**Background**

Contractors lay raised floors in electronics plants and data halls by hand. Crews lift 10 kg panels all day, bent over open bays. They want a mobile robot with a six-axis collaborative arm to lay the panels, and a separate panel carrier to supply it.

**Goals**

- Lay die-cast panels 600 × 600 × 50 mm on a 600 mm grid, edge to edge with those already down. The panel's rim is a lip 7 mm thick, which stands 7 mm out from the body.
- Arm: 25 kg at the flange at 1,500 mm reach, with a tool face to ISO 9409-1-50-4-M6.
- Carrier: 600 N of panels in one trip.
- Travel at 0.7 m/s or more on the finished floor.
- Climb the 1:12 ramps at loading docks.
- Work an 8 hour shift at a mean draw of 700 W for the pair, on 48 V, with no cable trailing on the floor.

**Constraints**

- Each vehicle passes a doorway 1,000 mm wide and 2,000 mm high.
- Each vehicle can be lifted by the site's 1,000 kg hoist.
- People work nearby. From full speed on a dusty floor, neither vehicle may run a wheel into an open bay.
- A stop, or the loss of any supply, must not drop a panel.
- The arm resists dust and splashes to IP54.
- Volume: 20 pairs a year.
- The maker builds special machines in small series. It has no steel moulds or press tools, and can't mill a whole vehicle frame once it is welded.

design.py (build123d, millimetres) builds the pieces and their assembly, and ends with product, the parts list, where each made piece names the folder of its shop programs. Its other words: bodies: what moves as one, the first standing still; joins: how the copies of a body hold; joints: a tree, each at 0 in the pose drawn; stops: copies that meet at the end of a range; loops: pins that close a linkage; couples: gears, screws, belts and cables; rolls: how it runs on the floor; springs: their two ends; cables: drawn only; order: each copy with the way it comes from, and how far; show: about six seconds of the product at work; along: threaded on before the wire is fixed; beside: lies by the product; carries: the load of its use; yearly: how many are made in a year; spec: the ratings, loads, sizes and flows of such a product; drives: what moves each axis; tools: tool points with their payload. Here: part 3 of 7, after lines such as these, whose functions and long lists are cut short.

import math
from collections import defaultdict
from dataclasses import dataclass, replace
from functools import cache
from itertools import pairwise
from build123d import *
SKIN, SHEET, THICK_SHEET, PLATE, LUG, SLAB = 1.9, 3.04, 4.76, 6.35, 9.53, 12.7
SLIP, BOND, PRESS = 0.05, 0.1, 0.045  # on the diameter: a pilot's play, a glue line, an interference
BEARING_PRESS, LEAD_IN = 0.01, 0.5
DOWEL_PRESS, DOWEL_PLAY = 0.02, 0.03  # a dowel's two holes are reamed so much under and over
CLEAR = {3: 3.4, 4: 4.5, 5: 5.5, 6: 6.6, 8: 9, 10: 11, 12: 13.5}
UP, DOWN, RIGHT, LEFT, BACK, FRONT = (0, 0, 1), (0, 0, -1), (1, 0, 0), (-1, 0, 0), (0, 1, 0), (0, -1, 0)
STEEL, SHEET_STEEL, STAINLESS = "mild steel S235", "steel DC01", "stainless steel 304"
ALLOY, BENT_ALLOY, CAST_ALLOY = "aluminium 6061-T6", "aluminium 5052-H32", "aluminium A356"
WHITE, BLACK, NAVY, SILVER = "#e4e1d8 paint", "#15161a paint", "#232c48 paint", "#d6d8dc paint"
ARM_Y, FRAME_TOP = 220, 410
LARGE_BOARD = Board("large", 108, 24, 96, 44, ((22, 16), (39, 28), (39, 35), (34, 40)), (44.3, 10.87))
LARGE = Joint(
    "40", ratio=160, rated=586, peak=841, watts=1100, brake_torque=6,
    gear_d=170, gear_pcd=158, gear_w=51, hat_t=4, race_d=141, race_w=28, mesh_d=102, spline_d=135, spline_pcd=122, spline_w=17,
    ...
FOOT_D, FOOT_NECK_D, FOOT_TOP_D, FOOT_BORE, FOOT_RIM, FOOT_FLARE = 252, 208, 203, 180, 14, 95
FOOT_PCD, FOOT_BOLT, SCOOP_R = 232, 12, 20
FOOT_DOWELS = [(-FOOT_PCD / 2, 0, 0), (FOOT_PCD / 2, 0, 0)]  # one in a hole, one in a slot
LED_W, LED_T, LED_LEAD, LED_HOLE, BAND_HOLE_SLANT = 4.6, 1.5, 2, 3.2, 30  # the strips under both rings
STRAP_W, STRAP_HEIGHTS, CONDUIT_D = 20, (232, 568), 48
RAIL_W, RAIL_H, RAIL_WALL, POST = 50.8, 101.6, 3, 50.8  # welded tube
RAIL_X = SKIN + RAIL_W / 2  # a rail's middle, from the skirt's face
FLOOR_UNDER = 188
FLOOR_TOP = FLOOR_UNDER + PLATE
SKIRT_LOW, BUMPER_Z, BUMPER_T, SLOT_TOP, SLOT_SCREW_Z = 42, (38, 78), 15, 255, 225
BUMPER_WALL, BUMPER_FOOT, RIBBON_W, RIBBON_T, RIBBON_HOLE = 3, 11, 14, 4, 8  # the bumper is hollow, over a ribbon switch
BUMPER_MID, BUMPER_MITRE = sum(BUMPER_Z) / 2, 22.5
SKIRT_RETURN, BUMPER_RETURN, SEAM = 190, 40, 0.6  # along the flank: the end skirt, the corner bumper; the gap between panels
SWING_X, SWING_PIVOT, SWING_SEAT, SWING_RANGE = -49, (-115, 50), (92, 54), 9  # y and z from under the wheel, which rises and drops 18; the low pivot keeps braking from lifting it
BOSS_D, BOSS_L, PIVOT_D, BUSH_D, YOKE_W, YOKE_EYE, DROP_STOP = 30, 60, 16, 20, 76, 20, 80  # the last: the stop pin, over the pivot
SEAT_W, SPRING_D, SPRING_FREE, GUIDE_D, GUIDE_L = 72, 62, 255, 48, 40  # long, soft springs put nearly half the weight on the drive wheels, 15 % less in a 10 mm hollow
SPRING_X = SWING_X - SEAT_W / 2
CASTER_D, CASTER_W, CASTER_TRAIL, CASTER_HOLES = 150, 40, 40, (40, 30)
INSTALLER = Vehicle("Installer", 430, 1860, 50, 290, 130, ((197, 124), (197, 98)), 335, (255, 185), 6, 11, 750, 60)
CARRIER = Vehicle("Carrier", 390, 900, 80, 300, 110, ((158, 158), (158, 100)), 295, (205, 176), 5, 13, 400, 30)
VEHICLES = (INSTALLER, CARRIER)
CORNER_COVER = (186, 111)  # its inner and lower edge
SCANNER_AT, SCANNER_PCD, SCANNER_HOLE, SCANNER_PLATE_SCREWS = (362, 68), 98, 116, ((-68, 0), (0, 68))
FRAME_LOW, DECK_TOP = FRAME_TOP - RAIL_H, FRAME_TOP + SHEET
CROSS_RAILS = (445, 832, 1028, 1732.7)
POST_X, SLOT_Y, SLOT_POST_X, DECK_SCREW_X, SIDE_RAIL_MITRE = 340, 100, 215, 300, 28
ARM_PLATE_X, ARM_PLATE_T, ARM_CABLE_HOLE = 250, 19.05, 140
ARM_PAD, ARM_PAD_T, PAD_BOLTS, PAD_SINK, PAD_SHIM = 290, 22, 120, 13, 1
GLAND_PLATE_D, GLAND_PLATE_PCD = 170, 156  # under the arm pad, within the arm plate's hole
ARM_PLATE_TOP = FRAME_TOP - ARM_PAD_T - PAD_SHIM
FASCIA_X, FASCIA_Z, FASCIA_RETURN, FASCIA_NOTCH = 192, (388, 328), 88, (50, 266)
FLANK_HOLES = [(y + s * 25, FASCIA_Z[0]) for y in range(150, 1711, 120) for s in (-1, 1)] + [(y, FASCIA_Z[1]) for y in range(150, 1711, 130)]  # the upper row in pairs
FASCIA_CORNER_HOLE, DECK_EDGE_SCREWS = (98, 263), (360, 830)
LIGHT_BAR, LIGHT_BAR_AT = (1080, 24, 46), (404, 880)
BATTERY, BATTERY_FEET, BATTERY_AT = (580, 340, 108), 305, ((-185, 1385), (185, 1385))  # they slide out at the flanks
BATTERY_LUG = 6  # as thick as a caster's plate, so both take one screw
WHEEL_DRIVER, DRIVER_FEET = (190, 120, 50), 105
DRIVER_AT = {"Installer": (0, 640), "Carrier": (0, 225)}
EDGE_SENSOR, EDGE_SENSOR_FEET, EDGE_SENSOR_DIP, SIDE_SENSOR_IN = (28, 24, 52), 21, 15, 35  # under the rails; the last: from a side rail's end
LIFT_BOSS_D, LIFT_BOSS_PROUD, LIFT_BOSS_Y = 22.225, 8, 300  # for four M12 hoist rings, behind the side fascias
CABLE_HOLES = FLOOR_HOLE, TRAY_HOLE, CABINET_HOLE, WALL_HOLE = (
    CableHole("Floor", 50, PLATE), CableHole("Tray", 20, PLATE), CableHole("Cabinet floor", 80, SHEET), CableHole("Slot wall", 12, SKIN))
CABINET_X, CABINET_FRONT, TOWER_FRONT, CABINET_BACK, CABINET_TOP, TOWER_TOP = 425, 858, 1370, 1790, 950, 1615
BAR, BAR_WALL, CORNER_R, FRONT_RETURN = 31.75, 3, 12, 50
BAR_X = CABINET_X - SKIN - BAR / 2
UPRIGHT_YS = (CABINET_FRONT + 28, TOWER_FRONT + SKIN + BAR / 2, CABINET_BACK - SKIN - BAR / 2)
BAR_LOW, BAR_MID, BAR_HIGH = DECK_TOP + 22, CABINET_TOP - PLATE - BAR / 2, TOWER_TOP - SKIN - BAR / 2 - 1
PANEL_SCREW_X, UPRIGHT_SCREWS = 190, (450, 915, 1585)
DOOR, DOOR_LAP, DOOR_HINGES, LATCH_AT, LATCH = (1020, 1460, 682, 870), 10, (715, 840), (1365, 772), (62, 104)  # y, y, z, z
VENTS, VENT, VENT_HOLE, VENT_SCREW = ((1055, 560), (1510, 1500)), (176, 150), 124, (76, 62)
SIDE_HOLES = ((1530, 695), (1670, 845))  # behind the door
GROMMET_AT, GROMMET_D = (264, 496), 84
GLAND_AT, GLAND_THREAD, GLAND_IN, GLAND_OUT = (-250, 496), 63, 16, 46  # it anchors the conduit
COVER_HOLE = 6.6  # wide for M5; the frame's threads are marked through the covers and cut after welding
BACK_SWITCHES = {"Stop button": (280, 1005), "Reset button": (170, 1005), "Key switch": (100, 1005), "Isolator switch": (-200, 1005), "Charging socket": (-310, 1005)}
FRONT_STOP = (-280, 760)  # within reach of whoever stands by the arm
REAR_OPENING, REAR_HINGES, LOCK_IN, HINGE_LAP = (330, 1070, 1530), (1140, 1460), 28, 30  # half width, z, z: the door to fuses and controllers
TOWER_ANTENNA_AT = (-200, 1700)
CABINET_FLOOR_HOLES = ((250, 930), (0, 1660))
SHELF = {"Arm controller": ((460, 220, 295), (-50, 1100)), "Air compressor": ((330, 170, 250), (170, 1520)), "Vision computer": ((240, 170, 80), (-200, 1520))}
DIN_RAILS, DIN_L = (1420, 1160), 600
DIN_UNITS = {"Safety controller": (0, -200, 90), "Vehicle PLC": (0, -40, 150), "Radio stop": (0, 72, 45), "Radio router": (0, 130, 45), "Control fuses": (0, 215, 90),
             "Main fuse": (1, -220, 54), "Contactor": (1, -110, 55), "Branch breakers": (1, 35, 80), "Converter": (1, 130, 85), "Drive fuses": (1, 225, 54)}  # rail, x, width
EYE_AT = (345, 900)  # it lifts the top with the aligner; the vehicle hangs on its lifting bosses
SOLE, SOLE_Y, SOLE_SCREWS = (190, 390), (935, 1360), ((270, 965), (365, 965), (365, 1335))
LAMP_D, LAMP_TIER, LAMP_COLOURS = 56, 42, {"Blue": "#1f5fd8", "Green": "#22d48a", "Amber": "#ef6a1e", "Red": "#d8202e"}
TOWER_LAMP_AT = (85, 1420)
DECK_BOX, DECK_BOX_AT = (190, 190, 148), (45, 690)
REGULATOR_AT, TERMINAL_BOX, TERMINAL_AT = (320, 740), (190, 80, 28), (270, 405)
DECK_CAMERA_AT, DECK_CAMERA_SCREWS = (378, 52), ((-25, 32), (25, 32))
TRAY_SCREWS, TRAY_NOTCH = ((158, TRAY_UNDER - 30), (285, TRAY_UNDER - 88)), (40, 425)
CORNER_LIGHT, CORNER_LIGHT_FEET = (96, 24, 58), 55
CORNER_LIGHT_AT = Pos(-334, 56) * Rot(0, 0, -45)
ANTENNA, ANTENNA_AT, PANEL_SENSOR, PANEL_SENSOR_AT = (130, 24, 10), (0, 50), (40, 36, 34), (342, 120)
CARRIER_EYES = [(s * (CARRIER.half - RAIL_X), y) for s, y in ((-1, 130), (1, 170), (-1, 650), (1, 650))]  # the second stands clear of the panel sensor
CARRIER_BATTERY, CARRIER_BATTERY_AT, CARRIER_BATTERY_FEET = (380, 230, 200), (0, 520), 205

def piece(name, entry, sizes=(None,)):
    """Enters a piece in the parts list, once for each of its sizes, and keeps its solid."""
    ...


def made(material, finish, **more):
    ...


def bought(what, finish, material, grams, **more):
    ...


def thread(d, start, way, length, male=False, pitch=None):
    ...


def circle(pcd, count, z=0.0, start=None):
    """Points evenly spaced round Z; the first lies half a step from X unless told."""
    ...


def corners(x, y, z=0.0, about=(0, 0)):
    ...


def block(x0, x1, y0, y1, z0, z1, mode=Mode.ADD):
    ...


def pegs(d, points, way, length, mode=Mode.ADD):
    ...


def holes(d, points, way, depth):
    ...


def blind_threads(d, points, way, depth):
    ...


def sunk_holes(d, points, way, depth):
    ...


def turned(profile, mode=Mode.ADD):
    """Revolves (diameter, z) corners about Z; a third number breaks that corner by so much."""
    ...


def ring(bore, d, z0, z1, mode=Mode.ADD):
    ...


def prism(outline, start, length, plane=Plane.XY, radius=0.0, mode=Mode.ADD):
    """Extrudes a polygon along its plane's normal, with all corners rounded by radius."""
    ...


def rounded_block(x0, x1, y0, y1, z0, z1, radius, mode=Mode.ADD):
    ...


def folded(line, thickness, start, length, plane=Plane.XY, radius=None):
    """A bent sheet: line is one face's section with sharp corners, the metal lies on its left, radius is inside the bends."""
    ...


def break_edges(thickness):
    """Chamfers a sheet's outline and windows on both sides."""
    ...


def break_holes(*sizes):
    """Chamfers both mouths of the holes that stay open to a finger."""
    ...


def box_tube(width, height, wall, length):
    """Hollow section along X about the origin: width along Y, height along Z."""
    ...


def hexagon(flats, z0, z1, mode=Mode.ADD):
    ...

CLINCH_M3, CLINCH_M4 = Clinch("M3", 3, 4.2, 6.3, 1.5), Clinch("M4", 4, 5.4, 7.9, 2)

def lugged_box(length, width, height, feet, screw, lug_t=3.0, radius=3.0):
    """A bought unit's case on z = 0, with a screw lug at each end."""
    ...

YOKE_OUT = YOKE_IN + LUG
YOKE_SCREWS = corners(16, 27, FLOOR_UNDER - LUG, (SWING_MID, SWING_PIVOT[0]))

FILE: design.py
@piece("Yoke cheek", made(STEEL, BLACK))
def make_yoke_cheek():
    z, top = SWING_PIVOT[1], FLOOR_UNDER - LUG
    with BuildPart() as cheek:
        prism([(-YOKE_EYE, z - YOKE_EYE), (YOKE_EYE, z - YOKE_EYE), (YOKE_EYE + 6, top), (-YOKE_W / 2, top)], -LUG / 2, LUG, Plane.YZ)
        fillet(cheek.edges().filter_by(Axis.X).group_by(Axis.Z)[0], 12)
        holes(PIVOT_D, [(-LUG / 2, 0, z), (-LUG / 2, 0, z + DROP_STOP)], RIGHT, LUG)
    return cheek.part


@piece("Swing pin", made("steel C45", "steel"))
def make_swing_pin():
    """Two go through each yoke: the pivot, and the stop above it."""
    with BuildPart() as pin:
        turned([(0, -4), (22, -4, LEAD_IN), (22, 0), (PIVOT_D - 0.03, 0), (PIVOT_D - 0.03, 2 * YOKE_OUT - 0.1, 1), (0, 2 * YOKE_OUT - 0.1)])
        blind_threads(8, [(0, 0, 2 * YOKE_OUT - 0.1)], DOWN, 16)
    return pin.part


@piece("Pin washer", bought("wide washer ISO 7093 M8", "zinc steel", "steel", 6))
def make_pin_washer():
    with BuildPart() as washer:
        ring(8.4, 24, 0, 2)
    return washer.part


@piece("{} spring", made("spring steel", "blackened steel"), VEHICLES)
def make_spring(v):
    """Drawn as the room that its coils take when fitted."""
    with BuildPart() as spring:
        ring(SPRING_D - 2 * v.spring_wire, SPRING_D, 0, FLOOR_UNDER - SWING_SEAT[1])
    return spring.part


@piece("Spring guide", made("acetal (POM)", "black plastic"))
def make_spring_guide():
    """One stands in each end of a spring."""
    with BuildPart() as guide:
        turned([(0, -GUIDE_L), (GUIDE_D - 8, -GUIDE_L, 1), (GUIDE_D, -12), (GUIDE_D, 0, LEAD_IN), (0, 0)])
        blind_threads(8, [(0, 0, 0)], DOWN, 16)
    return guide.part


CASTER = f"swivel caster {CASTER_D} x {CASTER_W}, polyurethane tyre, 400 kg"


@piece("Caster plate", bought(CASTER, "zinc steel", "steel", 500))
def make_caster_plate():
    with BuildPart() as plate:
        rounded_block(-52, 52, -42, 42, FLOOR_UNDER - 6, FLOOR_UNDER, 8)
        turned([(0, FLOOR_UNDER - 6), (30, FLOOR_UNDER - 6), (30, FLOOR_UNDER - 14), (44, FLOOR_UNDER - 14), (44, FLOOR_UNDER - 20), (0, FLOOR_UNDER - 20)])
        holes(CLEAR[8], corners(*CASTER_HOLES, FLOOR_UNDER), DOWN, 6)
    return plate.part


@piece("Caster fork", bought(CASTER, "zinc steel", "steel", 900))
def make_caster_fork():
    crown, axle, gap = FLOOR_UNDER - 26, CASTER_D / 2, CASTER_W / 2 + 3
    with BuildPart() as fork:
        turned([(0, crown), (76, crown), (76, FLOOR_UNDER - 6), (30 + SLIP, FLOOR_UNDER - 6), (30 + SLIP, FLOOR_UNDER - 14 + SLIP), (44 + SLIP, FLOOR_UNDER - 14 + SLIP),
                (44 + SLIP, FLOOR_UNDER - 20 - SLIP), (0, FLOOR_UNDER - 20 - SLIP)])
        for x in (gap, -gap - 5):
            prism([(-24, crown + 2), (CASTER_TRAIL - 16, axle - 14), (CASTER_TRAIL + 16, axle - 14), (CASTER_TRAIL + 16, axle + 14), (24, crown + 2)], x, 5, Plane.YZ)
        pegs(15, [(-gap, CASTER_TRAIL, axle)], RIGHT, 2 * gap)
    return fork.part


@piece("Caster wheel", bought(CASTER, "#8a4a2a plastic", "TPU", 1300))
def make_caster_wheel():
    hub = CASTER_W / 2 + 2.9
    with BuildPart() as wheel:
        turned([(15 + SLIP, -hub), (36, -hub), (40, -CASTER_W / 2), (CASTER_D, -CASTER_W / 2, 4), (CASTER_D, CASTER_W / 2, 4), (40, CASTER_W / 2), (36, hub), (15 + SLIP, hub)])
    return wheel.part


@piece("Wheel driver", bought("two-axis servo drive 48 V, 2 x 40 A peak, with a separate 24 V logic supply, CAN, safe torque off and brake outputs", "black paint", "aluminium", 1200))
def make_wheel_driver():
    with BuildPart() as driver:
        lugged_box(*WHEEL_DRIVER, DRIVER_FEET, 5)
    return driver.part


@piece("{} grommet", lambda hole: bought(f"rubber cable grommet for a {hole.d} mm hole", "black rubber", "rubber EPDM", round(0.3 * hole.d)), CABLE_HOLES)
def make_cable_grommet(hole):
    d, top = hole.d, hole.sheet
    with BuildPart() as grommet:
        turned([(d - 4, -2), (d + 4, -2), (d + 4, 0), (d, 0), (d, top), (d + 8, top), (d + 4, top + 3), (d - 4, top + 3)])
    return grommet.part


@piece("Edge sensor", bought("laser distance sensor 24 V, 50 to 400 mm, fail-safe output, with in and out plugs", "#3a3e45 paint", "zinc", 90))
def make_edge_sensor():
    """Hangs under a rail and looks out under the bumper, at the floor 130 mm beyond the skirt: one in each caster's track, and one beside each corner.
    An open bay can't lie between two spots, and shows 345 mm or more ahead of a caster.
    With 0.1 s of reaction on a dusty floor (friction 0.4) either vehicle stops from 0.8 m/s in 285, and in 320 over a 10 mm hollow; the drivers hold both to 0.7."""
    length, width, height = EDGE_SENSOR
    lens = 10 * math.tan(math.radians(EDGE_SENSOR_DIP))
    with BuildPart() as sensor:
        prism([(-width / 2, 0), (-width / 2, 10 - height), (lens - width / 2, -height), (width / 2, -height), (width / 2, 0)], -length / 2, length, Plane.YZ)
        rounded_block(-EDGE_SENSOR_FEET - 6, EDGE_SENSOR_FEET + 6, -8, 8, -3, 0, 2)
        holes(CLEAR[4], lug_points((0, 0), EDGE_SENSOR_FEET), DOWN, 3)
    return sensor.part


# ================================================================ Lower chassis, skirts and bumpers of both vehicles
def caster_points(v):
    return v.both_ends([(s * v.caster[0], v.caster[1], 0) for s in (-1, 1)])


def scanner_places():
    """Each corner of the installer, with the corner toward +X and -Y."""
    front = [Pos(*SCANNER_AT), Pos(-SCANNER_AT[0], SCANNER_AT[1]) * Rot(0, 0, -90)]
    return front + [far_end(INSTALLER) * place for place in front]


def far_end(v):
    return Pos(0, v.length) * Rot(0, 0, 180)


def lug_points(at, feet, z=0.0, along_y=False):
    return [(at[0] + s * feet * (not along_y), at[1] + s * feet * along_y, z) for s in (-1, 1)]


@piece("{} floor plate", made(STEEL, WHITE), VEHICLES)
def make_floor_plate(v):
    through = lambda d, points: holes(d, [(x, y, FLOOR_UNDER) for x, y, *_ in points], UP, PLATE)
    with BuildPart() as plate:
        prism(v.outline(SKIN + 0.4), FLOOR_UNDER, PLATE, radius=4)
        through(8, [p for c in caster_points(v) for p in corners(*CASTER_HOLES, about=c)] + v.under_drives(YOKE_SCREWS))
        sunk_holes(8, v.under_drives([(SPRING_X, SWING_SEAT[0], FLOOR_TOP)]), DOWN, PLATE)
        through(5, lug_points(DRIVER_AT[v.name], DRIVER_FEET))
        through(FLOOR_HOLE.d, [(0, v.middle - 95)])
        if v is INSTALLER:
            through(SCANNER_HOLE - 10, [tuple(place.position) for place in scanner_places()])
            through(5, [tuple((place * Pos(*p)).position) for place in scanner_places() for p in SCANNER_PLATE_SCREWS])
            through(8, [p for at in BATTERY_AT for p in lug_points(at, BATTERY_FEET, along_y=True)])
            through(4, [p for s in (-1, 1) for p in lug_points((s * LIGHT_BAR_AT[0], LIGHT_BAR_AT[1]), LIGHT_BAR[0] / 2 + 8, along_y=True)])
        else:
            through(8, lug_points(CARRIER_BATTERY_AT, CARRIER_BATTERY_FEET))
            through(4, v.both_ends([tuple((CORNER_LIGHT_AT * Pos(s * CORNER_LIGHT_FEET, 0)).position) for s in (-1, 1)]))
        break_edges(PLATE)
    return plate.part


def rail(length, screws, sensors=()):
    """A chassis tube along X with its top on z = 0; screws (x, z) are tapped in its -Y wall, and the edge sensors (x) hang under it."""
    with BuildPart() as tube:
        box_tube(RAIL_W, RAIL_H, RAIL_WALL, length)
    with BuildPart() as drilled:
        add(Pos(0, 0, -RAIL_H / 2) * tube.part)
        holes(5, [(x, -RAIL_W / 2, z) for x, z in screws], BACK, RAIL_WALL)
        holes(4, [p for x in sensors for p in lug_points((x, 0), EDGE_SENSOR_FEET, -RAIL_H)], UP, RAIL_WALL)
    return drilled.part


def mirrored(points):
    return [(s * x, *rest) for x, *rest in points for s in (-1, 1)]


def side_skirt_screws(v):
    return mirrored([(v.side_skirt / 2 - 35, z) for _, z in v.flank_screws])


def side_skirt_middles(v):
    return [SKIRT_RETURN + (k + 0.5) * v.side_skirt for k in range(round((v.length - 2 * SKIRT_RETURN) / v.side_skirt))]


@piece("{} end rail", made(STEEL, WHITE), VEHICLES)
def make_end_rail(v):
    tray = [(TRAY_SCREWS[1][0], v.end_screws[1][1])] if v is CARRIER else []
    return rail(2 * v.end_rail, mirrored([(x, z - FLOOR_UNDER) for x, z in (*v.end_screws, *tray)]), v.end_sensors)


@piece("{} side rail", made(STEEL, WHITE), VEHICLES)
def make_side_rail(v):
    screws = mirrored([(v.middle - y, z) for y, z in v.flank_screws]) + [(y - v.middle + x, z) for y in side_skirt_middles(v) for x, z in side_skirt_screws(v)]
    with BuildPart() as tube:
        add(rail(v.length - 2 * v.side_rail, [(x, z - FLOOR_UNDER) for x, z in screws], v.side_sensors))
        if v is CARRIER:
            holes(CLEAR[10], [(math.copysign(1, x) * (y - v.middle), 0, 0) for x, y in CARRIER_EYES], DOWN, RAIL_WALL)
    return tube.part


def nose_line(v, flank, inset=0.0):
    """The outer face round the front of a vehicle, from one flank to the other."""
    return [(inset - v.half, flank), *v.outline(inset)[:4], (v.half - inset, flank)]


@piece("{} end bumper bar", made(STEEL, WHITE), VEHICLES)
def make_end_bumper_bar(v):
    """Welded under the rails and round both corners, it backs skirt and bumper, and shields the edge sensors."""
    with BuildPart() as flat:
        folded(nose_line(v, SKIRT_RETURN - 1, SKIN), LUG, SKIRT_LOW, FLOOR_UNDER - RAIL_H - SKIRT_LOW)
        holes(RIBBON_HOLE, [(0, SKIN, BUMPER_MID)], BACK, LUG)
        break_edges(LUG)
    return flat.part


@piece("{} side bumper bar", made(STEEL, WHITE), VEHICLES)
def make_side_bumper_bar(v):
    with BuildPart() as flat:
        block(SKIRT_RETURN - v.middle, v.middle - SKIRT_RETURN, SKIN, SKIN + LUG, SKIRT_LOW, FLOOR_UNDER - RAIL_H)
        break_edges(LUG)
    return flat.part


def nose_holes(v, front, flank):
    holes(CLEAR[5], [(x, 0, z) for x, z in mirrored(front)], BACK, SKIN)
    holes(CLEAR[5], [(-v.half, y, z) for y, z in flank], RIGHT, 2 * v.half)


@piece("{} end skirt", made(SHEET_STEEL, WHITE), VEHICLES)
def make_end_skirt(v):
    with BuildPart() as skirt:
        folded(nose_line(v, SKIRT_RETURN - SEAM), SKIN, SKIRT_LOW, FLOOR_TOP - SKIRT_LOW)
        nose_holes(v, v.end_screws, v.flank_screws)
        holes(RIBBON_HOLE, [(0, 0, BUMPER_MID)], BACK, SKIN)
        if v is INSTALLER:
            for side in (-1, 1):
                block(side * CORNER_COVER[0], side * v.half, 0, SKIRT_RETURN, CORNER_COVER[1], FLOOR_TOP, Mode.SUBTRACT)
        break_edges(SKIN)
    return skirt.part


@piece("Right corner cover", made(SHEET_STEEL, WHITE))
def make_right_corner_cover():
    v, low = INSTALLER, CORNER_COVER[1] + SEAM
    with BuildPart() as cover:
        folded([(CORNER_COVER[0] + SEAM, 0), *nose_line(v, SKIRT_RETURN - SEAM)[3:]], SKIN, low, FLOOR_TOP - low)
        nose_holes(v, v.end_screws[:1], v.flank_screws[:1])
        with BuildSketch(Plane((v.half - v.cut / 2, v.cut / 2, FLOOR_TOP - 26), x_dir=(1, 1, 0), z_dir=(1, -1, 0))):  # shows the scanner's status lamp
            SlotOverall(30, 8)
        extrude(amount=-SKIN, mode=Mode.SUBTRACT)
        break_edges(SKIN)
    return cover.part


@piece("Left corner cover", made(SHEET_STEEL, WHITE))
def make_left_corner_cover():
    return mirror(make_right_corner_cover(), Plane.YZ)


def panel(x0, x1, z0, z1, screws, thickness=SKIN, hole=CLEAR[5]):
    """A flat cover with its outer face on y = 0, facing -Y."""
    block(x0, x1, 0, thickness, z0, z1)
    holes(hole, [(x, 0, z) for x, z in screws], BACK, thickness)


@piece("{} side skirt", made(SHEET_STEEL, WHITE), VEHICLES)
def make_side_skirt(v):
    with BuildPart() as skirt:
        panel(SEAM / 2 - v.side_skirt / 2, v.side_skirt / 2 - SEAM / 2, SKIRT_LOW, FLOOR_TOP, side_skirt_screws(v))
        break_edges(SKIN)
    return skirt.part

def bumper_section():
    """A soft channel, bonded by its two feet; the rib in its middle stands on the ribbon switch."""
    half, wall = BUMPER_Z[1] - BUMPER_MID, BUMPER_WALL
    upper = [(-RIBBON_T, 2), (wall - BUMPER_T, 3), (wall - BUMPER_T, half - 6), (5.5 - BUMPER_T, half - wall), (-wall, half - wall), (-wall, half - BUMPER_FOOT),
             (0, half - BUMPER_FOOT), (0, half), (4 - BUMPER_T, half), (-BUMPER_T, half - 5)]
    return [(y, BUMPER_MID + z) for y, z in upper] + [(y, BUMPER_MID - z) for y, z in upper[::-1]]


@piece("{} bumper switch", lambda v: bought(f"self-adhesive ribbon switch {RIBBON_W} x {RIBBON_T}, {round(v.length + 2 * v.half - 1.2 * v.cut, -1):.0f} mm long, 24 V, with a fail-safe four-core lead",
                                            "#d8b020 plastic", "TPU", round(0.08 * (v.length + 2 * v.half))), VEHICLES)
def make_bumper_switch(v):
    """Two ring each vehicle, each from the middle of one flank round the corners to the other."""
    with BuildPart() as ribbon:
        folded(nose_line(v, v.middle - 2)[::-1], RIBBON_T, BUMPER_MID - RIBBON_W / 2, RIBBON_W, radius=math.ceil(SKIN) + SKIN)
    return ribbon.part


def bumper(length, mitred=()):
    """mitred: the ends, -1 and 1, that are cut to meet round a corner."""
    with BuildPart() as strip:
        prism(bumper_section(), -length / 2 - BUMPER_T * (-1 in mitred), length + BUMPER_T * len(mitred), Plane.YZ)
        for end in mitred:
            split(bisect_by=Plane((end * length / 2, 0, 0), z_dir=Vector(-end, 0).rotate(Axis.Z, end * BUMPER_MITRE)))
    return strip.part


@piece("{} end bumper", made("rubber EPDM", "#26272c rubber"), VEHICLES)
def make_end_bumper(v):
    return bumper(2 * (v.half - v.cut - BUMPER_RETURN) - SEAM)


@piece("{} side bumper", made("rubber EPDM", "#26272c rubber"), VEHICLES)
def make_side_bumper(v):
    return bumper(v.length - 2 * (v.cut + BUMPER_RETURN) - SEAM)


@piece("{} corner bumper", made("rubber EPDM", "#26272c rubber"), VEHICLES)
def make_corner_bumper(v):
    return bumper(v.cut * math.sqrt(2), (-1, 1))


@piece("Bumper return", made("rubber EPDM", "#26272c rubber"))
def make_bumper_return():
    """One at each side of a corner, the second turned over."""
    return bumper(BUMPER_RETURN, (1,))


# ================================================================ Installer: upper chassis and deck
def post(height, screws):
    """A square tube that stands on z = 0; screws (z) are tapped in its -Y wall."""
    with BuildPart() as tube:
        box_tube(POST, POST, RAIL_WALL, height)
    with BuildPart() as drilled:
        add(Pos(0, 0, height / 2) * Rot(0, 90, 0) * tube.part)
        holes(5, [(0, -POST / 2, z) for z in screws], BACK, RAIL_WALL)
    return drilled.part


@piece("Short post", made(STEEL, WHITE))
def make_short_post():
    return post(FRAME_LOW - FLOOR_TOP, [SLOT_SCREW_Z - FLOOR_TOP])


@piece("Arm post", made(STEEL, WHITE))
def make_arm_post():
    return post(ARM_PLATE_TOP - ARM_PLATE_T - FLOOR_TOP, [SLOT_SCREW_Z - FLOOR_TOP])


def deck_rail(length, screws, deck_screws):
    with BuildPart() as tube:
        add(rail(length, [(x, z - FRAME_TOP) for x, z in screws]))
        holes(5, [(x, 0, 0) for x in deck_screws], DOWN, RAIL_WALL)
    return tube.part


CROSS_RAIL_L = 2 * (INSTALLER.half - SKIN - RAIL_W)
LIFT_BOSSES = [s * (INSTALLER.middle - LIFT_BOSS_Y) for s in (-1, 1)]


@piece("Deck end rail", made(STEEL, WHITE))
def make_deck_end_rail():
    return deck_rail(CROSS_RAIL_L, mirrored([(FASCIA_X, z) for z in FASCIA_Z]), (-DECK_SCREW_X, DECK_SCREW_X))


@piece("Deck side rail", made(STEEL, WHITE))
def make_deck_side_rail():
    """Its ends are mitred to the cut corners."""
    v = INSTALLER
    with BuildPart() as tube:
        add(rail(v.length, [(y - v.middle, z - FRAME_TOP) for y, z in FLANK_HOLES]))
        holes(22.5, [(x, -RAIL_W / 2, -RAIL_H / 2) for x in LIFT_BOSSES], BACK, RAIL_W)
        holes(5, mirrored([(v.middle - y, 0, 0) for y in DECK_EDGE_SCREWS]), DOWN, RAIL_WALL)
        for side in (-1, 1):
            split(bisect_by=Plane((side * (v.middle - SIDE_RAIL_MITRE), 0, 0), z_dir=(-side, 1, 0)))
    return tube.part


@piece("Lifting boss", made(STEEL, WHITE))
def make_lifting_boss():
    """Welded through both walls of a deck side rail, and dressed flush outside."""
    with BuildPart() as boss:
        pegs(LIFT_BOSS_D, [(0, 0, 0)], DOWN, RAIL_W + LIFT_BOSS_PROUD)
        blind_threads(12, [(0, 0, 0)], DOWN, 24)
    return boss.part


@piece("Deck cross rail", made(STEEL, WHITE))
def make_deck_cross_rail():
    return deck_rail(CROSS_RAIL_L, [], (-DECK_SCREW_X, DECK_SCREW_X))


@piece("Arm plate", made(STEEL, WHITE))
def make_arm_plate():
    with BuildPart() as plate:
        block(-ARM_PLATE_X, ARM_PLATE_X, SKIN + RAIL_W - ARM_Y, CROSS_RAILS[0] - RAIL_W / 2 - ARM_Y, -ARM_PLATE_T, 0)
        holes(GLAND_PLATE_D + 8, [(0, 0, 0)], DOWN, ARM_PLATE_T)
        holes(FOOT_BOLT, corners(PAD_BOLTS, PAD_BOLTS), DOWN, ARM_PLATE_T)
    return plate.part


def arm_pad_blank(low, high):
    rounded_block(-ARM_PAD / 2, ARM_PAD / 2, -ARM_PAD / 2, ARM_PAD / 2, low, high, 12)
    holes(ARM_CABLE_HOLE, [(0, 0, high)], DOWN, high - low)


@piece("Arm pad", made(STEEL, "blackened steel"))
def make_arm_pad():
    """The arm's mounting face: milled flat, and bolted on four shims that take up the warp of the welded frame."""
    with BuildPart() as pad:
        arm_pad_blank(-ARM_PAD_T, 0)
        holes(CLEAR[FOOT_BOLT], corners(PAD_BOLTS, PAD_BOLTS), DOWN, ARM_PAD_T)
        holes(20, corners(PAD_BOLTS, PAD_BOLTS), DOWN, PAD_SINK)
        holes(FOOT_BOLT, circle(FOOT_PCD, 4), DOWN, ARM_PAD_T)
        holes(8 - DOWEL_PRESS, FOOT_DOWELS, DOWN, ARM_PAD_T)
        blind_threads(5, circle(GLAND_PLATE_PCD, 6, -ARM_PAD_T), UP, 9)
    return pad.part


@dataclass(frozen=True)
class ArmGland:
    name: str
    d: int
    cable: float
    at: tuple  # from the arm's axis


GLANDS = BUS_GLAND, LEAD_GLAND = ArmGland("Bus", 20, LARGE.cable, (LARGE_BOARD.plug_r, 0)), ArmGland("Lead", 12, LED_LEAD, (0, -7))


@piece("Gland plate", made(ALLOY, "aluminium"))
def make_gland_plate():
    """Shuts the arm foot from below; the arm's cables go through its glands."""
    with BuildPart() as plate:
        pegs(GLAND_PLATE_D, [(0, 0, 0)], DOWN, THICK_SHEET)
        holes(CLEAR[5], circle(GLAND_PLATE_PCD, 6), DOWN, THICK_SHEET)
        for gland in GLANDS:
            holes(gland.d + 0.5, [(*gland.at, 0)], DOWN, THICK_SHEET)
    return plate.part


@piece("{} gland", lambda g: bought(f"cable gland M{g.d} x 1.5 with a seal for a {g.cable} mm cable, IP68", "black plastic", "PA6", g.d // 2,
                                    threads=[thread(g.d, (0, 0, 0), DOWN, 10, True, 1.5)]), GLANDS)
def make_arm_gland(g):
    with BuildPart() as gland:
        hexagon(g.d + 4, 0, 20)
        pegs(g.d, [(0, 0, 0)], DOWN, 10)
        holes(g.cable + SLIP, [(0, 0, -10)], UP, 30)
    return gland.part


@piece("{} gland nut", lambda g: bought(f"lock nut M{g.d} x 1.5 for cable glands", "black plastic", "PA6", 2, threads=[thread(g.d, (0, 0, 0), UP, 5, pitch=1.5)]), GLANDS)
def make_arm_gland_nut(g):
    with BuildPart() as nut:
        hexagon(g.d + 5, 0, 5)
        holes(g.d, [(0, 0, 0)], UP, 5)
    return nut.part


@piece("Pad shim", bought(f"machine levelling shim 13 x 44, about {PAD_SHIM} thick, picked to suit", "stainless steel", "stainless steel", 11))
def make_pad_shim():
    with BuildPart() as shim:
        ring(13, 44, 0, PAD_SHIM)
    return shim.part


SLOT_X = POST_X + POST / 2 + SKIN
SLOT_RETURN = SLOT_Y + 78


@piece("Installer end slot wall", made(SHEET_STEEL, WHITE))
def make_installer_end_slot_wall():
    with BuildPart() as wall:
        folded([(-SLOT_X + 2, SLOT_RETURN - 2), (78 - SLOT_X, SLOT_Y), (SLOT_X - 78, SLOT_Y), (SLOT_X - 2, SLOT_RETURN - 2)], SKIN, FLOOR_TOP + 0.5, FRAME_LOW - FLOOR_TOP - 1)
        holes(CLEAR[5], [(s * SLOT_POST_X, SLOT_Y, SLOT_SCREW_Z) for s in (-1, 1)], BACK, SKIN)
        break_edges(SKIN)
    return wall.part


SLOT_SIDE_POSTS = CROSS_RAILS[:3]


@piece("Installer side slot wall", made(SHEET_STEEL, WHITE))
def make_installer_side_slot_wall():
    half = INSTALLER.middle - SLOT_RETURN - 1
    with BuildPart() as wall:
        panel(-half, half, FLOOR_TOP + 0.5, FRAME_LOW - 0.5, mirrored([(INSTALLER.middle - y, SLOT_SCREW_Z) for y in SLOT_SIDE_POSTS[:2]]))
        holes(WALL_HOLE.d, [(0, 0, SLOT_SCREW_Z)], BACK, SKIN)
        break_edges(SKIN)
    return wall.part


@piece("End fascia", made(SHEET_STEEL, WHITE))
def make_end_fascia():
    with BuildPart() as fascia:
        folded(nose_line(INSTALLER, FASCIA_RETURN - SEAM), SKIN, SLOT_TOP, FRAME_TOP - SLOT_TOP)
        nose_holes(INSTALLER, [(FASCIA_X, z) for z in FASCIA_Z], [])
        block(-FASCIA_NOTCH[0], FASCIA_NOTCH[0], 0, SKIN, SLOT_TOP, FASCIA_NOTCH[1], Mode.SUBTRACT)
        break_edges(SKIN)
    return fascia.part


@piece("Side fascia", made(SHEET_STEEL, WHITE))
def make_side_fascia():
    half = INSTALLER.middle - FASCIA_RETURN
    with BuildPart() as fascia:
        panel(-half, half, SLOT_TOP, FRAME_TOP, [(y - INSTALLER.middle, z) for y, z in FLANK_HOLES], hole=COVER_HOLE)
        holes(CLEAR[5], mirrored([(INSTALLER.middle - FASCIA_CORNER_HOLE[0], 0, FASCIA_CORNER_HOLE[1])]), BACK, SKIN)
        break_edges(SKIN)
        break_holes(COVER_HOLE)
    return fascia.part


@piece("Scanner plate", made(SHEET_STEEL, BLACK))
def make_scanner_plate():
    with BuildPart() as plate:
        prism([(-78, -60), (16, -60), (60, -16), (60, 78), (-6, 78), (-78, 6)], 0, SHEET, radius=4)
        holes(86, [(0, 0, 0)], UP, SHEET)
        holes(CLEAR[5], [(x, y, 0) for x, y in SCANNER_PLATE_SCREWS], UP, SHEET)
        holes(CLEAR[3], circle(SCANNER_PCD - 3, 2, start=45), UP, SHEET)
    return plate.part


@piece("Corner scanner", bought("safety laser scanner 24 V, 270 degrees, two OSSD outputs", "#101114 plastic", "PC", 800, threads=[thread(3, p, DOWN, 8) for p in circle(SCANNER_PCD - 3, 2, start=45)]))
def make_corner_scanner():
    with BuildPart() as scanner:
        turned([(0, -50), (102, -50, 2), (102, 0), (68, 0), (68, 10), (82, 42), (82, 52, 2), (0, 52)])
        holes(3, circle(SCANNER_PCD - 3, 2, start=45), DOWN, 8)
    return scanner.part


@piece("Light bar", bought("LED status bar 24 V 12 W, green", "#3cf5c8 plastic", "PC", 650))
def make_light_bar():
    with BuildPart() as bar:
        lugged_box(*LIGHT_BAR, LIGHT_BAR[0] / 2 + 8, 4)
        with BuildSketch():
            with Locations(lug_points((0, 0), LIGHT_BAR[0] / 2 + 8)):
                SlotCenterToCenter(3, CLEAR[4])
        extrude(amount=3, mode=Mode.SUBTRACT)
    return bar.part


@piece("Installer battery", bought("lithium iron phosphate battery 48 V 60 Ah with protection, thermistor and plug", "#2c3138 paint", "steel", 33000))
def make_installer_battery():
    with BuildPart() as pack:
        lugged_box(*BATTERY, BATTERY_FEET, 8, BATTERY_LUG, 8)
    return pack.part


# ================================================================ Installer: deck, cabinet, tower and aligner
def deck_screws(ys):
    return [(s * DECK_SCREW_X, y, DECK_TOP) for y in ys for s in (-1, 1)]


def deck_edge_screws():
    return mirrored([(INSTALLER.half - RAIL_X, y, DECK_TOP) for y in DECK_EDGE_SCREWS])


def deck_camera_place():
    return Pos(*DECK_CAMERA_AT, DECK_TOP) * Rot(0, 0, 45)


def shelf_screws(name):
    size, at = SHELF[name]
    return lug_points(at, size[0] / 2 + 12, DECK_TOP + 3)


FRONT_DECK_SCREWS, CABINET_FLOOR_SCREWS, REAR_DECK_SCREWS = (RAIL_X, CROSS_RAILS[1]), CROSS_RAILS[2:], (INSTALLER.length - RAIL_X,)


@piece("Front deck", made(SHEET_STEEL, WHITE))
def make_front_deck():
    through = lambda d, points: holes(d, [(x, y, DECK_TOP) for x, y, *_ in points], DOWN, SHEET)
    with BuildPart() as deck:
        prism(nose_line(INSTALLER, CABINET_FRONT - SEAM), FRAME_TOP, SHEET, radius=3)
        through(FOOT_D + 4, [(0, ARM_Y)])
        through(CLEAR[5], deck_screws(FRONT_DECK_SCREWS) + deck_edge_screws())
        through(5, [*lug_points(DECK_BOX_AT, DECK_BOX[0] / 2 + 10), *lug_points(REGULATOR_AT, 14, along_y=True)])
        through(4, [*lug_points(TERMINAL_AT, TERMINAL_BOX[0] / 2 + 8), *(tuple((deck_camera_place() * Pos(*p)).position) for p in DECK_CAMERA_SCREWS)])
        break_edges(SHEET)
    return deck.part


@piece("Rear deck", made(SHEET_STEEL, WHITE))
def make_rear_deck():
    with BuildPart() as deck:
        prism(nose_line(INSTALLER, INSTALLER.length - CABINET_BACK - SEAM), FRAME_TOP, SHEET, radius=3)
        holes(CLEAR[5], deck_screws([RAIL_X]), DOWN, SHEET)
        break_edges(SHEET)
    return deck.part


@piece("Cabinet floor", made(SHEET_STEEL, WHITE))
def make_cabinet_floor():
    half = BAR_X - BAR / 2 - 4
    with BuildPart() as floor:
        rounded_block(-half, half, CABINET_FRONT + 3, CABINET_BACK - 3, FRAME_TOP, DECK_TOP, 5)
        holes(CLEAR[5], deck_screws(CABINET_FLOOR_SCREWS), DOWN, SHEET)
        holes(5, [p for name in SHELF for p in shelf_screws(name)], DOWN, SHEET + 3)
        holes(CABINET_HOLE.d, [(*at, DECK_TOP) for at in CABINET_FLOOR_HOLES], DOWN, SHEET)
    return floor.part


def bar(length, front=(), top=()):
    """A tube of the cabinet's frame along X, tapped at those x in its -Y and +Z walls."""
    with BuildPart() as tube:
        box_tube(BAR, BAR, BAR_WALL, length)
        holes(5, [(x, -BAR / 2, 0) for x in front], BACK, BAR_WALL)
        holes(5, [(x, 0, BAR / 2) for x in top], DOWN, BAR_WALL)
    return tube.part


def upright(top):
    middle = (FRAME_TOP + top) / 2
    return bar(top - FRAME_TOP, [z - middle for z in UPRIGHT_SCREWS if z < top])


UPRIGHT_TOPS = {"Short upright": BAR_MID + BAR / 2, "Tall upright": BAR_HIGH + BAR / 2}
SIDE_BAR_SCREWS = (-120, 120)


@piece("Short upright", made(STEEL, WHITE))
def make_short_upright():
    return upright(UPRIGHT_TOPS["Short upright"])


@piece("Tall upright", made(STEEL, WHITE))
def make_tall_upright():
    return upright(UPRIGHT_TOPS["Tall upright"])


@piece("Cross bar", made(STEEL, WHITE))
def make_cross_bar():
    return bar(2 * BAR_X - BAR, (-PANEL_SCREW_X, PANEL_SCREW_X))


@piece("Cabinet side bar", made(STEEL, WHITE))
def make_cabinet_side_bar():
    return bar(UPRIGHT_YS[1] - UPRIGHT_YS[0] - BAR, top=SIDE_BAR_SCREWS)


@piece("Tower side bar", made(STEEL, WHITE))
def make_tower_side_bar():
    return bar(UPRIGHT_YS[2] - UPRIGHT_YS[1] - BAR)


def side_screws():
    return [(y, z) for y in UPRIGHT_YS for z in UPRIGHT_SCREWS if z < CABINET_TOP or y > TOWER_FRONT]


def hinge_screws(side, hinges=DOOR_HINGES):
    return [(DOOR[0] + side * 11 - 1, z + s * 14) for z in hinges for s in (-1, 1)]


def cabinet_side(door):
    """The right side of cabinet and tower in one sheet, bent round the front corner."""
    through = lambda d, points: holes(d, [(CABINET_X, y, z) for y, z in points], LEFT, SKIN)
    with BuildPart() as side:
        folded([(CABINET_X - FRONT_RETURN, CABINET_FRONT), (CABINET_X, CABINET_FRONT), (CABINET_X, CABINET_BACK)], SKIN, FRAME_TOP + 0.5, TOWER_TOP - FRAME_TOP - 0.5, radius=CORNER_R)
        block(0, CABINET_X, CABINET_FRONT, TOWER_FRONT, CABINET_TOP, TOWER_TOP, Mode.SUBTRACT)
        through(COVER_HOLE, side_screws())
        through(VENT_HOLE, VENTS)
        through(CLINCH_M4.shank, [p[:2] for at in VENTS for p in corners(*VENT_SCREW, about=at)])
        if door:
            prism([(DOOR[0] + HINGE_LAP, DOOR[2] + DOOR_LAP), (DOOR[1] - DOOR_LAP, DOOR[2] + DOOR_LAP), (DOOR[1] - DOOR_LAP, DOOR[3] - DOOR_LAP), (DOOR[0] + HINGE_LAP, DOOR[3] - DOOR_LAP)],
                  CABINET_X - SKIN, SKIN, Plane.YZ, 6, Mode.SUBTRACT)
            through(COVER_HOLE, SIDE_HOLES)
            through(CLINCH_M3.shank, hinge_screws(-1))
            through(9, hinge_screws(1))  # room for the door's nuts
        break_edges(SKIN)
    return side.part


@piece("Cabinet right side", made(SHEET_STEEL, WHITE))
def make_cabinet_right_side():
    return cabinet_side(door=True)


@piece("Cabinet left side", made(SHEET_STEEL, WHITE))
def make_cabinet_left_side():
    return mirror(cabinet_side(door=False), Plane.YZ)


FRONT_SCREWS = mirrored([(PANEL_SCREW_X, z) for z in (BAR_LOW, BAR_MID)])
TOWER_SCREWS = mirrored([(PANEL_SCREW_X, z) for z in (BAR_MID + 50, BAR_HIGH - 2)])
BACK_SCREWS = mirrored([(PANEL_SCREW_X, z) for z in (BAR_LOW, BAR_MID, BAR_HIGH)])


@piece("Cabinet front", made(SHEET_STEEL, WHITE))
def make_cabinet_front():
    half = CABINET_X - FRONT_RETURN - SEAM
    with BuildPart() as front:
        panel(-half, half, FRAME_TOP + 0.5, CABINET_TOP, FRONT_SCREWS, hole=COVER_HOLE)
        for d, (x, z) in ((GROMMET_D - 14, GROMMET_AT), (GLAND_THREAD + 0.5, GLAND_AT)):
            holes(d, [(x, 0, z)], BACK, SKIN)
        holes(22.5, [(FRONT_STOP[0], 0, FRONT_STOP[1])], BACK, SKIN)
        break_edges(SKIN)
    return front.part


REAR_DOOR_SHIFT = REAR_OPENING[0] + HINGE_LAP + DOOR[0]  # the rear door is drawn as the side's is, along Y from DOOR[0]
REAR_DOOR_EDGE = REAR_DOOR_SHIFT + REAR_OPENING[0]
LOCK_AT = (REAR_DOOR_EDGE - LOCK_IN, sum(REAR_OPENING[1:]) / 2)


def window(half, low, high, radius):
    prism([(-half, low), (half, low), (half, high), (-half, high)], -SKIN, SKIN, Plane.XZ, radius, Mode.SUBTRACT)


@piece("Cabinet back", made(SHEET_STEEL, WHITE))
def make_cabinet_back():
    half = CABINET_X - SKIN - SEAM
    with BuildPart() as back:
        panel(-half, half, FRAME_TOP + 0.5, TOWER_TOP - SKIN - SEAM, BACK_SCREWS, hole=COVER_HOLE)
        holes(22.5, [(x, 0, z) for x, z in BACK_SWITCHES.values()], BACK, SKIN)
        window(*REAR_OPENING, 6)
        for d, side in ((CLINCH_M3.shank, -1), (9, 1)):
            holes(d, [(y - REAR_DOOR_SHIFT, 0, z) for y, z in hinge_screws(side, REAR_HINGES)], BACK, SKIN)
        break_edges(SKIN)
    return back.part


def lamp_screws(at, z):
    return lug_points(at, 2 * LAMP_TIER + 34, z)


@piece("Tower hood", made(SHEET_STEEL, WHITE))
def make_tower_hood():
    half = CABINET_X - SKIN - SEAM
    with BuildPart() as hood:
        folded([(CABINET_BACK, TOWER_TOP), (TOWER_FRONT, TOWER_TOP), (TOWER_FRONT, CABINET_TOP + SEAM)], SKIN, -half, 2 * half, Plane.YZ)
        holes(COVER_HOLE, [(x, TOWER_FRONT, z) for x, z in TOWER_SCREWS], BACK, SKIN)
        holes(CLINCH_M4.shank, lamp_screws(TOWER_LAMP_AT, TOWER_TOP), DOWN, SKIN)
        holes(10, [(TOWER_LAMP_AT[0] - 2 * LAMP_TIER - 14, TOWER_LAMP_AT[1], TOWER_TOP)], DOWN, SKIN)
        holes(14, [(*TOWER_ANTENNA_AT, TOWER_TOP)], DOWN, SKIN)
        holes(CLINCH_M4.shank, lug_points(TOWER_ANTENNA_AT, ANTENNA[0] / 2 + 8, TOWER_TOP), DOWN, SKIN)
        break_edges(SKIN)
    return hood.part


TOP_SCREWS = [(s * BAR_X, (UPRIGHT_YS[0] + UPRIGHT_YS[1]) / 2 + y, CABINET_TOP) for s in (-1, 1) for y in SIDE_BAR_SCREWS]


@piece("Cabinet top", made(STEEL, WHITE))
def make_cabinet_top():
    half = CABINET_X - SKIN - 0.4
    with BuildPart() as top:
        block(-half, half, CABINET_FRONT + SKIN + 0.4, TOWER_FRONT + SKIN - 0.4, CABINET_TOP - PLATE, CABINET_TOP)
        fillet(top.edges().filter_by(Axis.Z).group_by(Axis.Y)[0], CORNER_R)
        holes(COVER_HOLE, TOP_SCREWS, DOWN, PLATE)
        holes(8, [(x, y, CABINET_TOP) for x, y in mirrored(SOLE_SCREWS)], DOWN, PLATE)
        holes(10, [(*EYE_AT, CABINET_TOP)], DOWN, PLATE)
        break_edges(PLATE)
    return top.part


@piece("Service door", made(SHEET_STEEL, WHITE))
def make_service_door():
    y, z = LATCH_AT
    with BuildPart() as door:
        prism([(DOOR[0] + 4, DOOR[2]), (DOOR[1], DOOR[2]), (DOOR[1], DOOR[3]), (DOOR[0] + 4, DOOR[3])], 0, SKIN, Plane.YZ, 3)
        block(0, SKIN, y - LATCH[0] / 2 + 5, y + LATCH[0] / 2 - 5, z - LATCH[1] / 2 + 5, z + LATCH[1] / 2 - 5, Mode.SUBTRACT)
        holes(CLINCH_M3.shank, [(0, y, z) for y, z in hinge_screws(1)], RIGHT, SKIN)
        break_edges(SKIN)
    return door.part


@piece("Rear door", made(SHEET_STEEL, WHITE))
def make_rear_door():
    near, far, low, high = DOOR[0] + 4, REAR_DOOR_EDGE + DOOR_LAP, REAR_OPENING[1] - DOOR_LAP, REAR_OPENING[2] + DOOR_LAP
    with BuildPart() as door:
        prism([(near, low), (far, low), (far, high), (near, high)], 0, SKIN, Plane.YZ, 3)
        holes(22.5, [(0, *LOCK_AT)], RIGHT, SKIN)
        holes(CLINCH_M3.shank, [(0, y, z) for y, z in hinge_screws(1, REAR_HINGES)], RIGHT, SKIN)
        break_edges(SKIN)
    return door.part


LOCK, LOCK_L, CAM_T = "quarter-turn cam lock with a square key and detents, 22 mm fixing", 16, 3


@piece("Lock body", bought(LOCK, "#2a2b2f paint", "zinc", 28, threads=[thread(22, (0, 0, 0), DOWN, 14, True, 1)]))
def make_lock_body():
    with BuildPart() as body:
        turned([(12 + SLIP, -LOCK_L), (22, -LOCK_L), (22, 0), (28, 0), (28, 4, 1), (12 + SLIP, 4)])
        with BuildPart(mode=Mode.SUBTRACT):
            pegs(19, [(0, 0, -10)], UP, 4)
            block(-1.5, 10, -1.5, 10, -10, -6, Mode.INTERSECT)
    return body.part


@piece("Lock barrel", bought(LOCK, "zinc steel", "zinc", 14, threads=[thread(4, (0, 0, -LOCK_L - CAM_T), UP, 8)]))
def make_lock_barrel():
    with BuildPart() as plug:
        pegs(12, [(0, 0, -LOCK_L - SLIP)], UP, LOCK_L + 2)
        block(-4, 4, -4, 4, -LOCK_L - CAM_T, -LOCK_L)
        block(-3.5, 3.5, -3.5, 3.5, 1, 4)
        block(0, 9, -1.5, 1.5, -10 + SLIP, -6 - SLIP)
        holes(4, [(0, 0, -LOCK_L - CAM_T)], UP, 8)
    return plug.part


@piece("Lock cam", bought("cranked cam for a quarter-turn lock, 8 mm square, 42 long", "zinc steel", "steel", 25))
def make_lock_cam():
    root, tongue = -LOCK_L - SLIP, -2 * SKIN - SLIP
    with BuildPart() as cam:
        folded([(LOCK_IN + 14, tongue), (18, tongue), (18, root), (-9, root)], CAM_T, -8, 16, Plane.XZ, 1)
        block(-4.05, 4.05, -4.05, 4.05, root - CAM_T, root, Mode.SUBTRACT)
    return cam.part


@piece("Cam washer", bought("wide washer ISO 7093 M4", "zinc steel", "steel", 1))
def make_cam_washer():
    with BuildPart() as washer:
        ring(4.3, 12, 0, 1)
    return washer.part


HINGE = "friction hinge 44 x 44, 0.8 N m, black"
KNUCKLE = (SKIN + 4, DOOR[0] - 1)


@piece("Hinge frame leaf", bought(HINGE, "#2a2b2f paint", "zinc", 22))
def make_hinge_frame_leaf():
    x, y = KNUCKLE
    with BuildPart() as leaf:
        block(0, SKIN + 2, y - 17, y - 4.2, -22, 22)
        for z in (-22, 8):
            block(0, x, y - 5, y, z, z + 14)
            pegs(8, [(x, y, z)], UP, 14)
        pegs(4, [(x, y, -22)], UP, 44)
        holes(CLEAR[3], [(0, y - 11, s * 14) for s in (-1, 1)], RIGHT, x)
    return leaf.part


@piece("Hinge door leaf", bought(HINGE, "#2a2b2f paint", "zinc", 16))
def make_hinge_door_leaf():
    x, y = KNUCKLE
    with BuildPart() as leaf:
        block(SKIN, SKIN + 2, y + 4.5, y + 17, -22, 22)
        block(SKIN, x, y, y + 5, -7.9, 7.9)
        pegs(8, [(x, y, -7.9)], UP, 15.8)
        holes(4 + SLIP, [(x, y, -8)], UP, 16)
        holes(CLEAR[3], [(0, y + 11, s * 14) for s in (-1, 1)], RIGHT, x)
    return leaf.part


@piece("Door pull", bought("snap-in recessed pull", "#17181b plastic", "PA6", 40))
def make_door_pull():
    (w, h), rim = LATCH, 5.1
    with BuildPart() as pull:
        block(SKIN, SKIN + 7, -w / 2, w / 2, -h / 2, h / 2)
        block(-1, SKIN, rim - w / 2, w / 2 - rim, rim - h / 2, h / 2 - rim)
        block(-1, -0.05, -10, 10, rim - 0.5 - h / 2, h / 2 - rim + 0.5)
        block(1, SKIN + 7, 7 - w / 2, w / 2 - 7, 7 - h / 2, h / 2 - 7, Mode.SUBTRACT)
    return pull.part


def vent_frame():
    w, h = VENT
    rounded_block(-w / 2, w / 2, -h / 2, h / 2, 0, 8, 5)
    pegs(VENT_HOLE - 1, [(0, 0, 0)], DOWN, 30)
    holes(VENT_HOLE - 6, [(0, 0, -28)], UP, 31)
    holes(CLEAR[4], corners(*VENT_SCREW), UP, 8)


@piece("Filter fan", bought("louvred filter fan 120 mm, 24 V 5 W", "#dddbd3 plastic", "ABS", 380))
def make_filter_fan():
    with BuildPart() as vent:
        vent_frame()
        with GridLocations(0, 10, 1, 13):
            Box(132, 5, 16, mode=Mode.SUBTRACT)
    return vent.part


@piece("Outlet grille", bought("outlet filter grille 120 mm", "#d2d2d2 plastic", "ABS", 140))
def make_outlet_grille():
    with BuildPart() as vent:
        vent_frame()
        with GridLocations(22, 13, 6, 10):
            Box(17, 9, 16, mode=Mode.SUBTRACT)
    return vent.part


@piece("Grommet", bought("rubber cable grommet for a 70 mm hole", "black rubber", "rubber EPDM", 35))
def make_grommet():
    with BuildPart() as grommet:
        turned([(CONDUIT_D + 4, -SKIN - 3), (GROMMET_D - 10, -SKIN - 3), (GROMMET_D - 10, -SKIN), (GROMMET_D - 14, -SKIN), (GROMMET_D - 14, 0), (GROMMET_D, 0), (GROMMET_D - 4, 4), (CONDUIT_D + 4, 4)])
    return grommet.part


@piece("Conduit gland", bought(f"bulkhead fitting M{GLAND_THREAD} x 1.5 whose claws lock in the ribs of {CONDUIT_D} mm corrugated conduit", "black plastic", "PA6", 85,
                               threads=[thread(GLAND_THREAD, (0, 0, 0), DOWN, GLAND_IN, True, 1.5)]))
def make_conduit_gland():
    bore = CONDUIT_D + 0.5
    with BuildPart() as gland:
        turned([(bore, -GLAND_IN), (GLAND_THREAD, -GLAND_IN, 1), (GLAND_THREAD, GLAND_OUT, 2), (bore, GLAND_OUT, 1)])
        hexagon(GLAND_THREAD + 7, 0, 8)
        holes(bore, [(0, 0, 0)], UP, 8)
    return gland.part


@piece("Gland nut", bought(f"lock nut M{GLAND_THREAD} x 1.5 for cable glands", "black plastic", "PA6", 14, threads=[thread(GLAND_THREAD, (0, 0, 0), UP, 8, pitch=1.5)]))
def make_gland_nut():
    with BuildPart() as nut:
        hexagon(GLAND_THREAD + 10, 0, 8)
        holes(GLAND_THREAD, [(0, 0, 0)], UP, 8)
    return nut.part


def panel_switch(head):
    """A 22 mm operator with its contact block behind the panel."""
    turned([(0, -44), (22, -44), (22, 0), *head])


@piece("Stop button", bought("emergency stop button 22 mm, two opening contacts", "#d0202a plastic", "PC", 70, threads=[thread(22, (0, 0, 0), DOWN, 14, True, 1)]))
def make_stop_button():
    with BuildPart() as button:
        panel_switch([(30, 0), (30, 10), (22, 12), (22, 18), (40, 18), (40, 26), (28, 31), (0, 32)])
    return button.part


@piece("Reset button", bought("push button 22 mm, blue, one closing contact", "#1f5fd8 plastic", "PC", 40, threads=[thread(22, (0, 0, 0), DOWN, 14, True, 1)]))
def make_reset_button():
    with BuildPart() as button:
        panel_switch([(30, 0), (30, 10, 1), (23, 10), (23, 12, 1), (0, 12)])
    return button.part


@piece("Key switch", bought("key switch 22 mm, sprung to the middle: back off, run, free the brakes", "black plastic", "PC", 80, threads=[thread(22, (0, 0, 0), DOWN, 14, True, 1)]))
def make_key_switch():
    with BuildPart() as switch:
        panel_switch([(30, 0), (30, 10, 1), (22, 10), (22, 22, 1), (0, 22)])
        block(-1, 1, -4, 4, 12, 22, Mode.SUBTRACT)
    return switch.part


@piece("Isolator switch", bought("battery isolator switch 48 V 150 A, 22 mm fixing", "#d0202a plastic", "PC", 190, threads=[thread(22, (0, 0, 0), DOWN, 14, True, 1)]))
def make_isolator_switch():
    with BuildPart() as switch:
        panel_switch([(64, 0), (64, 10), (0, 10)])
        rounded_block(-28, 28, -6, 6, 10, 30, 4)
    return switch.part


@piece("Charging socket", bought("touch-proof DC charging socket 60 V 30 A with cap, 22 mm fixing", "black plastic", "PA6", 45, threads=[thread(22, (0, 0, 0), DOWN, 14, True, 1)]))
def make_charging_socket():
    with BuildPart() as socket:
        panel_switch([(34, 0), (34, 4), (30, 4), (30, 16, 1), (0, 16)])
    return socket.part


@piece("Switch nut", bought("ring nut M22 x 1", "black plastic", "PA6", 4, threads=[thread(22, (0, 0, 0), UP, 6, pitch=1)]))
def make_switch_nut():
    with BuildPart() as nut:
        ring(22, 30, 0, 6)
    return nut.part


def shelf_unit(name, radius=5):
    with BuildPart() as case:
        lugged_box(*SHELF[name][0], SHELF[name][0][0] / 2 + 12, 5, radius=radius)
    return case.part


@piece("Arm controller", bought("robot controller, 48 V DC 40 A with a separate 24 V logic supply: motion computer, safety board, lamp outputs, brake chopper and fan", "#3a3e45 paint", "steel", 12500))
def make_arm_controller():
    return shelf_unit("Arm controller")


@piece("Air compressor", bought("oil-free air compressor 48 V 250 W with 3 litre tank and pressure switch, on rubber mounts", "#8c9096 paint", "aluminium", 11000))
def make_air_compressor():
    return shelf_unit("Air compressor", 40)


@piece("Vision computer", bought("fanless industrial computer 24 V 60 W", "#202226 paint", "aluminium", 3200))
def make_vision_computer():
    return shelf_unit("Vision computer")


BACK_PLATE_Y = UPRIGHT_YS[1] + BAR / 2


def din_screws(z):
    return [(s * (DIN_L / 2 - 15), z) for s in (-1, 1)]


@piece("Back plate", made("galvanised steel DX51D", "zinc steel"))
def make_back_plate():
    half = BAR_X - BAR / 2 - 3
    with BuildPart() as plate:
        panel(-half, half, BAR_MID + 50 - BAR / 2, BAR_HIGH + 8, TOWER_SCREWS, SHEET, COVER_HOLE)
        holes(5, [(x, 0, z) for level in DIN_RAILS for x, z in din_screws(level)], BACK, SHEET)
    return plate.part


@piece("Tower bar", made(STEEL, WHITE))
def make_tower_bar():
    """Tapped on both sides: the hood in front, the back plate behind."""
    with BuildPart() as tube:
        add(make_cross_bar())
        holes(5, [(s * PANEL_SCREW_X, BAR / 2, 0) for s in (-1, 1)], FRONT, BAR_WALL)
    return tube.part


@piece("Mounting rail", bought(f"top-hat rail EN 60715 35 x 7.5 x {DIN_L}", "zinc steel", "steel", 200))
def make_mounting_rail():
    with BuildPart() as rail_strip:
        prism([(0, -13.5), (0, 13.5), (-6.5, 13.5), (-6.5, 17.5), (-7.5, 17.5), (-7.5, 12.5), (-1, 12.5), (-1, -12.5), (-7.5, -12.5), (-7.5, -17.5), (-6.5, -17.5), (-6.5, -13.5)], -DIN_L / 2, DIN_L, Plane.YZ)
        holes(CLEAR[5], [(x, 0, z) for x, z in din_screws(0)], FRONT, 1)
    return rail_strip.part


def din_unit(name):
    """A case that snaps over an EN 60715 rail."""
    half = DIN_UNITS[name][2] / 2
    with BuildPart() as case:
        block(-half, half, -105, -4.5, -50, 50)
        block(-half, half, -7.5, -6.45, -17.55, 17.55, Mode.SUBTRACT)
        block(-half, half, -7.5, -4.5, -17, 17, Mode.SUBTRACT)
    return case.part


@piece("Safety controller", bought("two-channel safety controller 24 V with inputs for four-core bumper switches, DIN rail", "#e8c320 plastic", "PC", 450))
def make_safety_controller():
    return din_unit("Safety controller")


@piece("Vehicle PLC", bought("PLC 24 V with CAN, Ethernet and 32 I/O, DIN rail", "#4a4f57 plastic", "PC", 600))
def make_vehicle_plc():
    return din_unit("Vehicle PLC")


@piece("Radio router", bought("Ethernet switch and WLAN client 24 V, DIN rail", "#4a4f57 plastic", "PC", 300))
def make_radio_router():
    return din_unit("Radio router")


@piece("Main fuse", bought("fuse holder with a 100 A DC fuse, DIN rail", "#d9d9d4 plastic", "PA6-GF30", 300))
def make_main_fuse():
    return din_unit("Main fuse")


@piece("Branch breakers", bought("three DC circuit breakers 60 V, 32 A, 16 A and 10 A, DIN rail", "#d9d9d4 plastic", "PA6-GF30", 560))
def make_branch_breakers():
    return din_unit("Branch breakers")


@piece("Drive fuses", bought("holder with two 50 A DC fuses, DIN rail", "#d9d9d4 plastic", "PA6-GF30", 320))
def make_drive_fuses():
    return din_unit("Drive fuses")


@piece("Control fuses", bought("24 V distribution block with ten fuses, 1 to 6 A, DIN rail", "#d9d9d4 plastic", "PA6-GF30", 260))
def make_control_fuses():
    return din_unit("Control fuses")


@piece("Radio stop", bought("two-channel radio emergency stop receiver 24 V, for a belt transmitter, DIN rail", "#e8c320 plastic", "PC", 280))
def make_radio_stop():
    return din_unit("Radio stop")


@piece("Contactor", bought("DC contactor 48 V 100 A with mirror contact and pre-charge resistor, 24 V coil, DIN rail", "#30333a plastic", "PA6-GF30", 700))
def make_contactor():
    return din_unit("Contactor")


@piece("Converter", bought("DC converter 48 V to 24 V, 20 A, DIN rail", "aluminium", "aluminium", 1300))
def make_converter():
    return din_unit("Converter")


@piece("Eye bolt", bought("lifting eye bolt DIN 580 M10", "zinc steel", "steel", 110, threads=[thread(10, (0, 0, 0), DOWN, 17, True)]))
def make_eye_bolt():
    with BuildPart() as eye:
        turned([(0, -17), (10, -17, 1), (10, 0), (25, 0), (22, 8), (0, 8)])
        with Locations(Pos(0, 0, 27) * Rot(90, 0, 0)):
            Torus(19, 5)
    return eye.part


LAMP = "signal lamp 24 V with four LED tiers, for lying mounting"

@piece("Lamp base", bought(LAMP, "#e6e6e8 plastic", "ABS", 220))
def make_lamp_base():
    reach = 2 * LAMP_TIER
    with BuildPart() as base:
        rounded_block(-reach - 42, reach + 42, -22, 22, 0, 4, 4)
        for side in (-1, 1):
            block(side * reach, side * (reach + 26), -22, 22, 4, 34)
            pegs(LAMP_D + 2, [(side * reach, 0, LAMP_D / 2 + 5)], (side, 0, 0), 26)
        holes(CLEAR[4], lamp_screws((0, 0), 0), UP, 4)
    return base.part


@dataclass(frozen=True)
class Tier:
    name: str


TIERS = BLUE, GREEN, AMBER, RED = tuple(map(Tier, LAMP_COLOURS))


@piece("{} lamp tier", lambda tier: bought(LAMP, LAMP_COLOURS[tier.name] + " plastic", "PC", 50), TIERS)
def make_lamp_tier(tier):
    with BuildPart() as lens:
        turned([(0, 0), (LAMP_D, 0, 1), (LAMP_D, LAMP_TIER, 1), (0, LAMP_TIER)])
    return lens.part
